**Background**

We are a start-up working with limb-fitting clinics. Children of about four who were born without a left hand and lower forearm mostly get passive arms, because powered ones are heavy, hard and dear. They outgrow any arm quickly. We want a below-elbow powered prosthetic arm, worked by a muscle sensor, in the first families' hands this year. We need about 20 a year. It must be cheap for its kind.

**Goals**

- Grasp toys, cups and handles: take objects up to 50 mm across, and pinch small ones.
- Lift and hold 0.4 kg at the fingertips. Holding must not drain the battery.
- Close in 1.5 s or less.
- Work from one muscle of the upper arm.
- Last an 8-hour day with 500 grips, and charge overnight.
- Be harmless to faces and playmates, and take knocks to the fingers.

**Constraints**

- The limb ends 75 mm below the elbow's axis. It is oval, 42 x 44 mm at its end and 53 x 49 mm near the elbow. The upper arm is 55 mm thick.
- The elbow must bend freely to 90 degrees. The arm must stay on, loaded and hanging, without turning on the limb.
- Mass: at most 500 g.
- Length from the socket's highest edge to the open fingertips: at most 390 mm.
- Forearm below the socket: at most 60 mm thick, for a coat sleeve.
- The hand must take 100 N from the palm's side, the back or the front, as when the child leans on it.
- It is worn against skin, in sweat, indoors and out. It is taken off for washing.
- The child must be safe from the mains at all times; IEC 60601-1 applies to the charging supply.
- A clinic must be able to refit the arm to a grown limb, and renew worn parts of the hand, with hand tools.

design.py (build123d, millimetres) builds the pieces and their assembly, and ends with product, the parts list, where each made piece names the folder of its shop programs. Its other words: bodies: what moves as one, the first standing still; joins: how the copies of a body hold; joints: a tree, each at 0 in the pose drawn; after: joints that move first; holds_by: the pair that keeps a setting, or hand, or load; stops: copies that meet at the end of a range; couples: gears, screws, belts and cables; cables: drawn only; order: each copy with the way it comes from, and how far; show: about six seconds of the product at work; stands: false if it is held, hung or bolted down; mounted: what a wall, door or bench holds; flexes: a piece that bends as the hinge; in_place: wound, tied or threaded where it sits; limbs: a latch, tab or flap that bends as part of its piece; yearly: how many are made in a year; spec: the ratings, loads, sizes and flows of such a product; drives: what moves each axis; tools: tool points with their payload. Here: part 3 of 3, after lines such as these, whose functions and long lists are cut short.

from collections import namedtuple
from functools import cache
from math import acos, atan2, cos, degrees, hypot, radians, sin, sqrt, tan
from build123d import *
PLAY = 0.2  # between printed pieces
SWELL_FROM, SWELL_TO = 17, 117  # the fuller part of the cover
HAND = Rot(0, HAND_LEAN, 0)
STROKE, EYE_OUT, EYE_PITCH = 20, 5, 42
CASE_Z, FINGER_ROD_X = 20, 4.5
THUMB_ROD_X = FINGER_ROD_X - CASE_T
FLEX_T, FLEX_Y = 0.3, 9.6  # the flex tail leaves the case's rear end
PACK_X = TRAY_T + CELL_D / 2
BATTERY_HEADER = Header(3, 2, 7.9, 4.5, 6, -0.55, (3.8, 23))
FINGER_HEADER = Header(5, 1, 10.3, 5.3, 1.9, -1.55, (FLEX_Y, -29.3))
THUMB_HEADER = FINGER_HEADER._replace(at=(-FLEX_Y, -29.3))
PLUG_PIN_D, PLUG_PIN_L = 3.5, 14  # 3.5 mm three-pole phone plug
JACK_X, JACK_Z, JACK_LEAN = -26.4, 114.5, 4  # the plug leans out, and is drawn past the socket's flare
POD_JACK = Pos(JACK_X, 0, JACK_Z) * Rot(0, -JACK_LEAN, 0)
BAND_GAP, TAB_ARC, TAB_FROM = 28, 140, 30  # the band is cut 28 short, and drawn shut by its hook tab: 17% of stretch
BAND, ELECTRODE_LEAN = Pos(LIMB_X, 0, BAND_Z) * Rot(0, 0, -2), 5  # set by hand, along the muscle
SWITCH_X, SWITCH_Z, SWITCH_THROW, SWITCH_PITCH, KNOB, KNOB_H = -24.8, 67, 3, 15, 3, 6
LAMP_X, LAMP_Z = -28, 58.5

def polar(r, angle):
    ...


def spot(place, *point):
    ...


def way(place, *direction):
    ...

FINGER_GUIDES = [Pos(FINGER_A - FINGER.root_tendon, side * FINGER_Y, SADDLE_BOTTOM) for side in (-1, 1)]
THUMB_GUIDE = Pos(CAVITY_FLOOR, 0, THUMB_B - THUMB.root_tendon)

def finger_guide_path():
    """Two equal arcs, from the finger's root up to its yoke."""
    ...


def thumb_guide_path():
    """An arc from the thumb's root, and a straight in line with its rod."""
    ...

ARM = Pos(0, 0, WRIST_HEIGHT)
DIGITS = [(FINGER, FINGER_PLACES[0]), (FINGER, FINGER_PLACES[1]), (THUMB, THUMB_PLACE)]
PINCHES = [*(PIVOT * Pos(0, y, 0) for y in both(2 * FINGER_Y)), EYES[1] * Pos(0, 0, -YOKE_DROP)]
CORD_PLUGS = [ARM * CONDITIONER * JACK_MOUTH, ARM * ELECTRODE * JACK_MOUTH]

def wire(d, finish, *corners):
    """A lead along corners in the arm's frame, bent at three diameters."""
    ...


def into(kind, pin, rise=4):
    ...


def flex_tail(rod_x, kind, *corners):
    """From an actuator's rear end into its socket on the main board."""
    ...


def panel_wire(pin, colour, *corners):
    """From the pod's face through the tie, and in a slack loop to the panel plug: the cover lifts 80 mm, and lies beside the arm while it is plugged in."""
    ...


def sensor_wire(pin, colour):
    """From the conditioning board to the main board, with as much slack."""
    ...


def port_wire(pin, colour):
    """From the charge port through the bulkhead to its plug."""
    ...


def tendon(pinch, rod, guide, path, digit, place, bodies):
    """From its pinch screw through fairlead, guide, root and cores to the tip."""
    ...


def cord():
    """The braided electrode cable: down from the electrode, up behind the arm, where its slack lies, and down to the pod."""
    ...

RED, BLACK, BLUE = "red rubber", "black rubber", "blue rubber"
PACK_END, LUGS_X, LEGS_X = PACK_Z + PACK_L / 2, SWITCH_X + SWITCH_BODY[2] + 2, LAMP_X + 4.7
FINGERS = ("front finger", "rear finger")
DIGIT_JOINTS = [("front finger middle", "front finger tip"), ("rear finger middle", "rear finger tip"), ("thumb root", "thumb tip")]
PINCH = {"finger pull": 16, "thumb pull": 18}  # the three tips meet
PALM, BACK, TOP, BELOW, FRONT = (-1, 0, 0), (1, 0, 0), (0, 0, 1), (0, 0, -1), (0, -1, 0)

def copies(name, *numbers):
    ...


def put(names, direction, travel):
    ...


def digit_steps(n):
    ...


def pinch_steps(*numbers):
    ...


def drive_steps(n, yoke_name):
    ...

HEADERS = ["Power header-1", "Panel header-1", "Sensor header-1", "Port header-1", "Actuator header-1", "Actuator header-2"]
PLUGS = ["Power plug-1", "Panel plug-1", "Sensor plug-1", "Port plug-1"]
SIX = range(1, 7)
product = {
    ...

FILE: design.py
    # Rails:  pack 7.4 V, fused at 1.5 A (F1) and cut by the slide switch, which stops everything.
    #         Charge port 9 V 0.25 A, only from the arm's own medical adapter (IEC 60601-1, two means of patient protection, under 100 uA of leakage),
    #         on two wires to J6 and through D1 to the charger U3: 8.4 V, constant current and voltage, with a timer, paused by the pack's thermistor outside 0 to 40 C.
    #         6 V 2 A from the step-down converter U1, for both motors (0.5 A each at most); 5 V 50 mA from the Nano A1.
    # Finger actuator: second bridge of U2 (1 A), potentiometer on the Nano's input A1, shunt on A7; its own five-way flex tail, folded, to J4.
    # Thumb actuator:  first bridge of U2, potentiometer on input A2, shunt on A6; flex tail to J5.
    # The Nano sets its thresholds from three contractions when it is switched on, and keeps the bridges asleep while U3 charges (input D2).
    # Electrode: braided cable to the conditioning board; from there 5 V, ground and signal to J2 and input A0.
    # Switch and low-battery lamp (output D7): four wires to J3.  Battery and its thermistor: J1, watched on input A3.
    "cables": [
        *[tendon(PINCHES[n], "balance bar", ARM * HAND * FINGER_GUIDES[n], finger_guide_path(), *DIGITS[n], ("arm", *[DIGIT_JOINTS[n][0]] * 2)) for n in (0, 1)],
        tendon(PINCHES[2], "thumb rod", ARM * HAND * THUMB_GUIDE, thumb_guide_path(), *DIGITS[2], [DIGIT_JOINTS[2][0]] * 2),
        cord(),
        flex_tail(FINGER_ROD_X, FINGER_HEADER, (FINGER_ROD_X, FLEX_Y, 61.3), (FINGER_ROD_X, -5, 61.3), (1, -FLEX_Y, 59)),
        flex_tail(THUMB_ROD_X, THUMB_HEADER, *[(x, FLEX_Y, z) for x, z in ((THUMB_ROD_X, 58), (-15.5, 58), (-15.5, 66), (-9, 66), (-9, 59))]),
        *[wire(1.2, colour, (PACK_X, y, PACK_END), (PACK_X, y, PACK_END + 4.5), (-16.6, y, PACK_END + 4.5), *into(BATTERY_HEADER, pin)) for pin, y, colour in ((1, -2.2, BLACK), (2, -4, BLUE), (3, -5.8, RED))],
        panel_wire(1, RED, (LUGS_X, 0, SWITCH_Z - 0.8), (LUGS_X + 1, -1, SWITCH_Z - 4), (-15.5, -10, SWITCH_Z - 2)),
        panel_wire(2, RED, (LUGS_X, -3, SWITCH_Z), (-16.5, -11, SWITCH_Z)),
        panel_wire(3, BLUE, (LEGS_X, -0.25, LAMP_Z + 1.25), (LEGS_X, -7, LAMP_Z + 1.25), (-18.5, -12, 63)),
        panel_wire(4, BLACK, (LEGS_X, -0.25, LAMP_Z - 1.25), (LEGS_X, -7, LAMP_Z - 1.25), (-17.5, -13, 60)),
        port_wire(1, RED),
        port_wire(2, BLACK),
        *[sensor_wire(pin, colour) for pin, colour in ((1, BLUE), (2, RED), (3, BLACK))],
    ],
    "order": [
        {"put": ["Forearm shell-1"]},
        put(copies("Insert M3", 1, 2) + copies("Insert M2", 1, 2, 3) + copies("Wrist insert", 1, 2) + ["Cover insert-1"], PALM, 30),
        put(copies("Socket insert", *SIX) + copies("Socket dowel", 1, 2) + ["Charge socket-1"], TOP, 15),
        {"group": "finger drive", "steps": [*drive_steps(1, "Finger yoke-1"), put("Balance bar-1", BELOW, 10), put("Balance pin-1", BACK, 15), *pinch_steps(1, 2)]},
        put("@finger drive", PALM, 45),
        put("Pin spacer-1", PALM, 40),
        {"group": "thumb drive", "steps": [*drive_steps(2, "Thumb yoke-1"), *pinch_steps(3)]},
        put("@thumb drive", PALM, 30),
        put("Actuator clamp-1", PALM, 30),
        put(["Rear pin-1", "Clamp screw-1"], PALM, 40),
        *[{"group": name, "steps": digit_steps(n)} for n, name in enumerate((*FINGERS, "thumb"))],
        {"group": "guides", "steps": [{"put": ["Guide block-1"]}, {"put": [*copies("Finger guide", 1, 2), "Thumb guide-1"], "in_place": "threaded"}]},
        {"group": "hand", "steps": [
            {"put": ["Hand body-1"]},
            put(copies("Insert M3", 3, 4), way(HAND, *BACK), 15),
            *[put(f"@{name}", way(HAND, *BELOW), 30) for name in FINGERS],
            put("@thumb", way(HAND, *PALM), 25),
            put("@guides", way(HAND, *BACK), 40)]},
        # The hand is strung on the bench: a wire needle takes each tendon from the fingertip into the open chamber, and through the guide block before that slides in.
        # With the hand on, the ends are pinched through the hand cover's opening, the thumb's first, while the finger rod is run in. A tendon is reset or renewed there too.
        put("@hand", BELOW, 50),
        put(copies("Wrist screw", 1, 2), PALM, 25),
        put("Hand cover-1", way(HAND, *BACK), 30),
        put(copies("Countersunk screw", 1, 2), way(HAND, *BACK), 15),
        put("Battery pad-1", PALM, 45),
        put("Battery-1", PALM, 45),
        put("Board tray-1", PALM, 30),
        {"group": "electronics", "steps": [{"put": ["Main board-1"]}, put(HEADERS + ["Controller-1"], PALM, 15)]},
        put("@electronics", PALM, 30),
        put(copies("Board screw", 1, 2, 3), PALM, 30),
        {"group": "conditioner", "steps": [{"put": ["Conditioning board-1"]}, put("Kit header-1", way(POD_JACK, *PALM), 10), put("Kit plug-1", way(POD_JACK, *BELOW), 10)]},
        {"group": "cover", "steps": [
            {"put": ["Forearm cover-1"]},
            put(copies("Insert M2", 4, 5), BACK, 35),
            put(copies("Insert M2", 6, 7), way(POD_JACK, *BACK), 35),
            put("@conditioner", BACK, 35),
            put(["Switch-1", "Switch knob-1"], BACK, 35),
            put("Lamp-1", BACK, 35),
            put(copies("Screw M2x4", 1, 2), BACK, 35),
            put(copies("Screw M2x5", 1, 2), way(POD_JACK, *BACK), 35),
            {"put": ["Cable tie-1"], "in_place": "tied"}]},
        put(PLUGS, PALM, 20),  # the cover lies beside the arm, on its leads
        put("@cover", PALM, 40),
        put(copies("Cover nut", 1, 2), PALM, 25),
        put("Upper cover screw-1", PALM, 25),
        put(copies("Lower cover screw", 1, 2), BACK, 35),
        put("Socket-1", TOP, 20),
        put(copies("Socket screw", *SIX), TOP, 100),
        put("Socket liner-1", TOP, 100),
        {"put": ["Cord plug-1", "Plug sleeve-1"], "path": [way(POD_JACK, 0, 0, PLUG_PIN_L + SWELL_TO - JACK_Z + PLAY), (-20, 0, 0)]},
        put("Display arm-1", TOP, 100),
        {"group": "electrode", "steps": [{"put": ["Electrode board-1", *copies("Electrode contact", 1, 2, 3), "Electrode jack-1"]},
                                         put(["Cord plug-2", "Plug sleeve-2"], way(CORD_PLUGS[1], *TOP), 20)]},
        put("@electrode", FRONT, 20),
        {"put": ["Armband-1"], "in_place": "threaded"},
        put("Hook tab-1", way(BAND, *polar(1, TAB_FROM + TAB_ARC / 2), 0), 30),  # it is sewn on beforehand
    ],
    "show": [
        {"move": {"power": SWITCH_THROW}, "seconds": 0.4},
        {"move": PINCH, "seconds": 1.2},  # the muscle relaxes: the hand closes
        {"move": {"finger pull": 0, "thumb pull": 0}, "seconds": 1.2},  # the muscle tenses: it opens
        {"move": {"finger pull": STROKE}, "seconds": 1.4},  # a hook, for a handle
        {"move": {"finger pull": 8, "thumb pull": STROKE}, "seconds": 1.4},
        {"move": {"finger pull": 0, "thumb pull": 0}, "seconds": 1.4},
    ],
    "stands": False,
    "mounted": ["Socket-1"],  # it isn't bolted down but worn: it hangs on the liner, which clings to the limb
    "spec": {"grams": 395, "volts": 7.4,  # without the display arm
             "loads": [{"on": "Hand body-1", "newtons": 100, "way": side, "at": spot(ARM, -5, 0, -55)} for side in (PALM, BACK, FRONT)]},  # half of a small child's weight on the hand
}
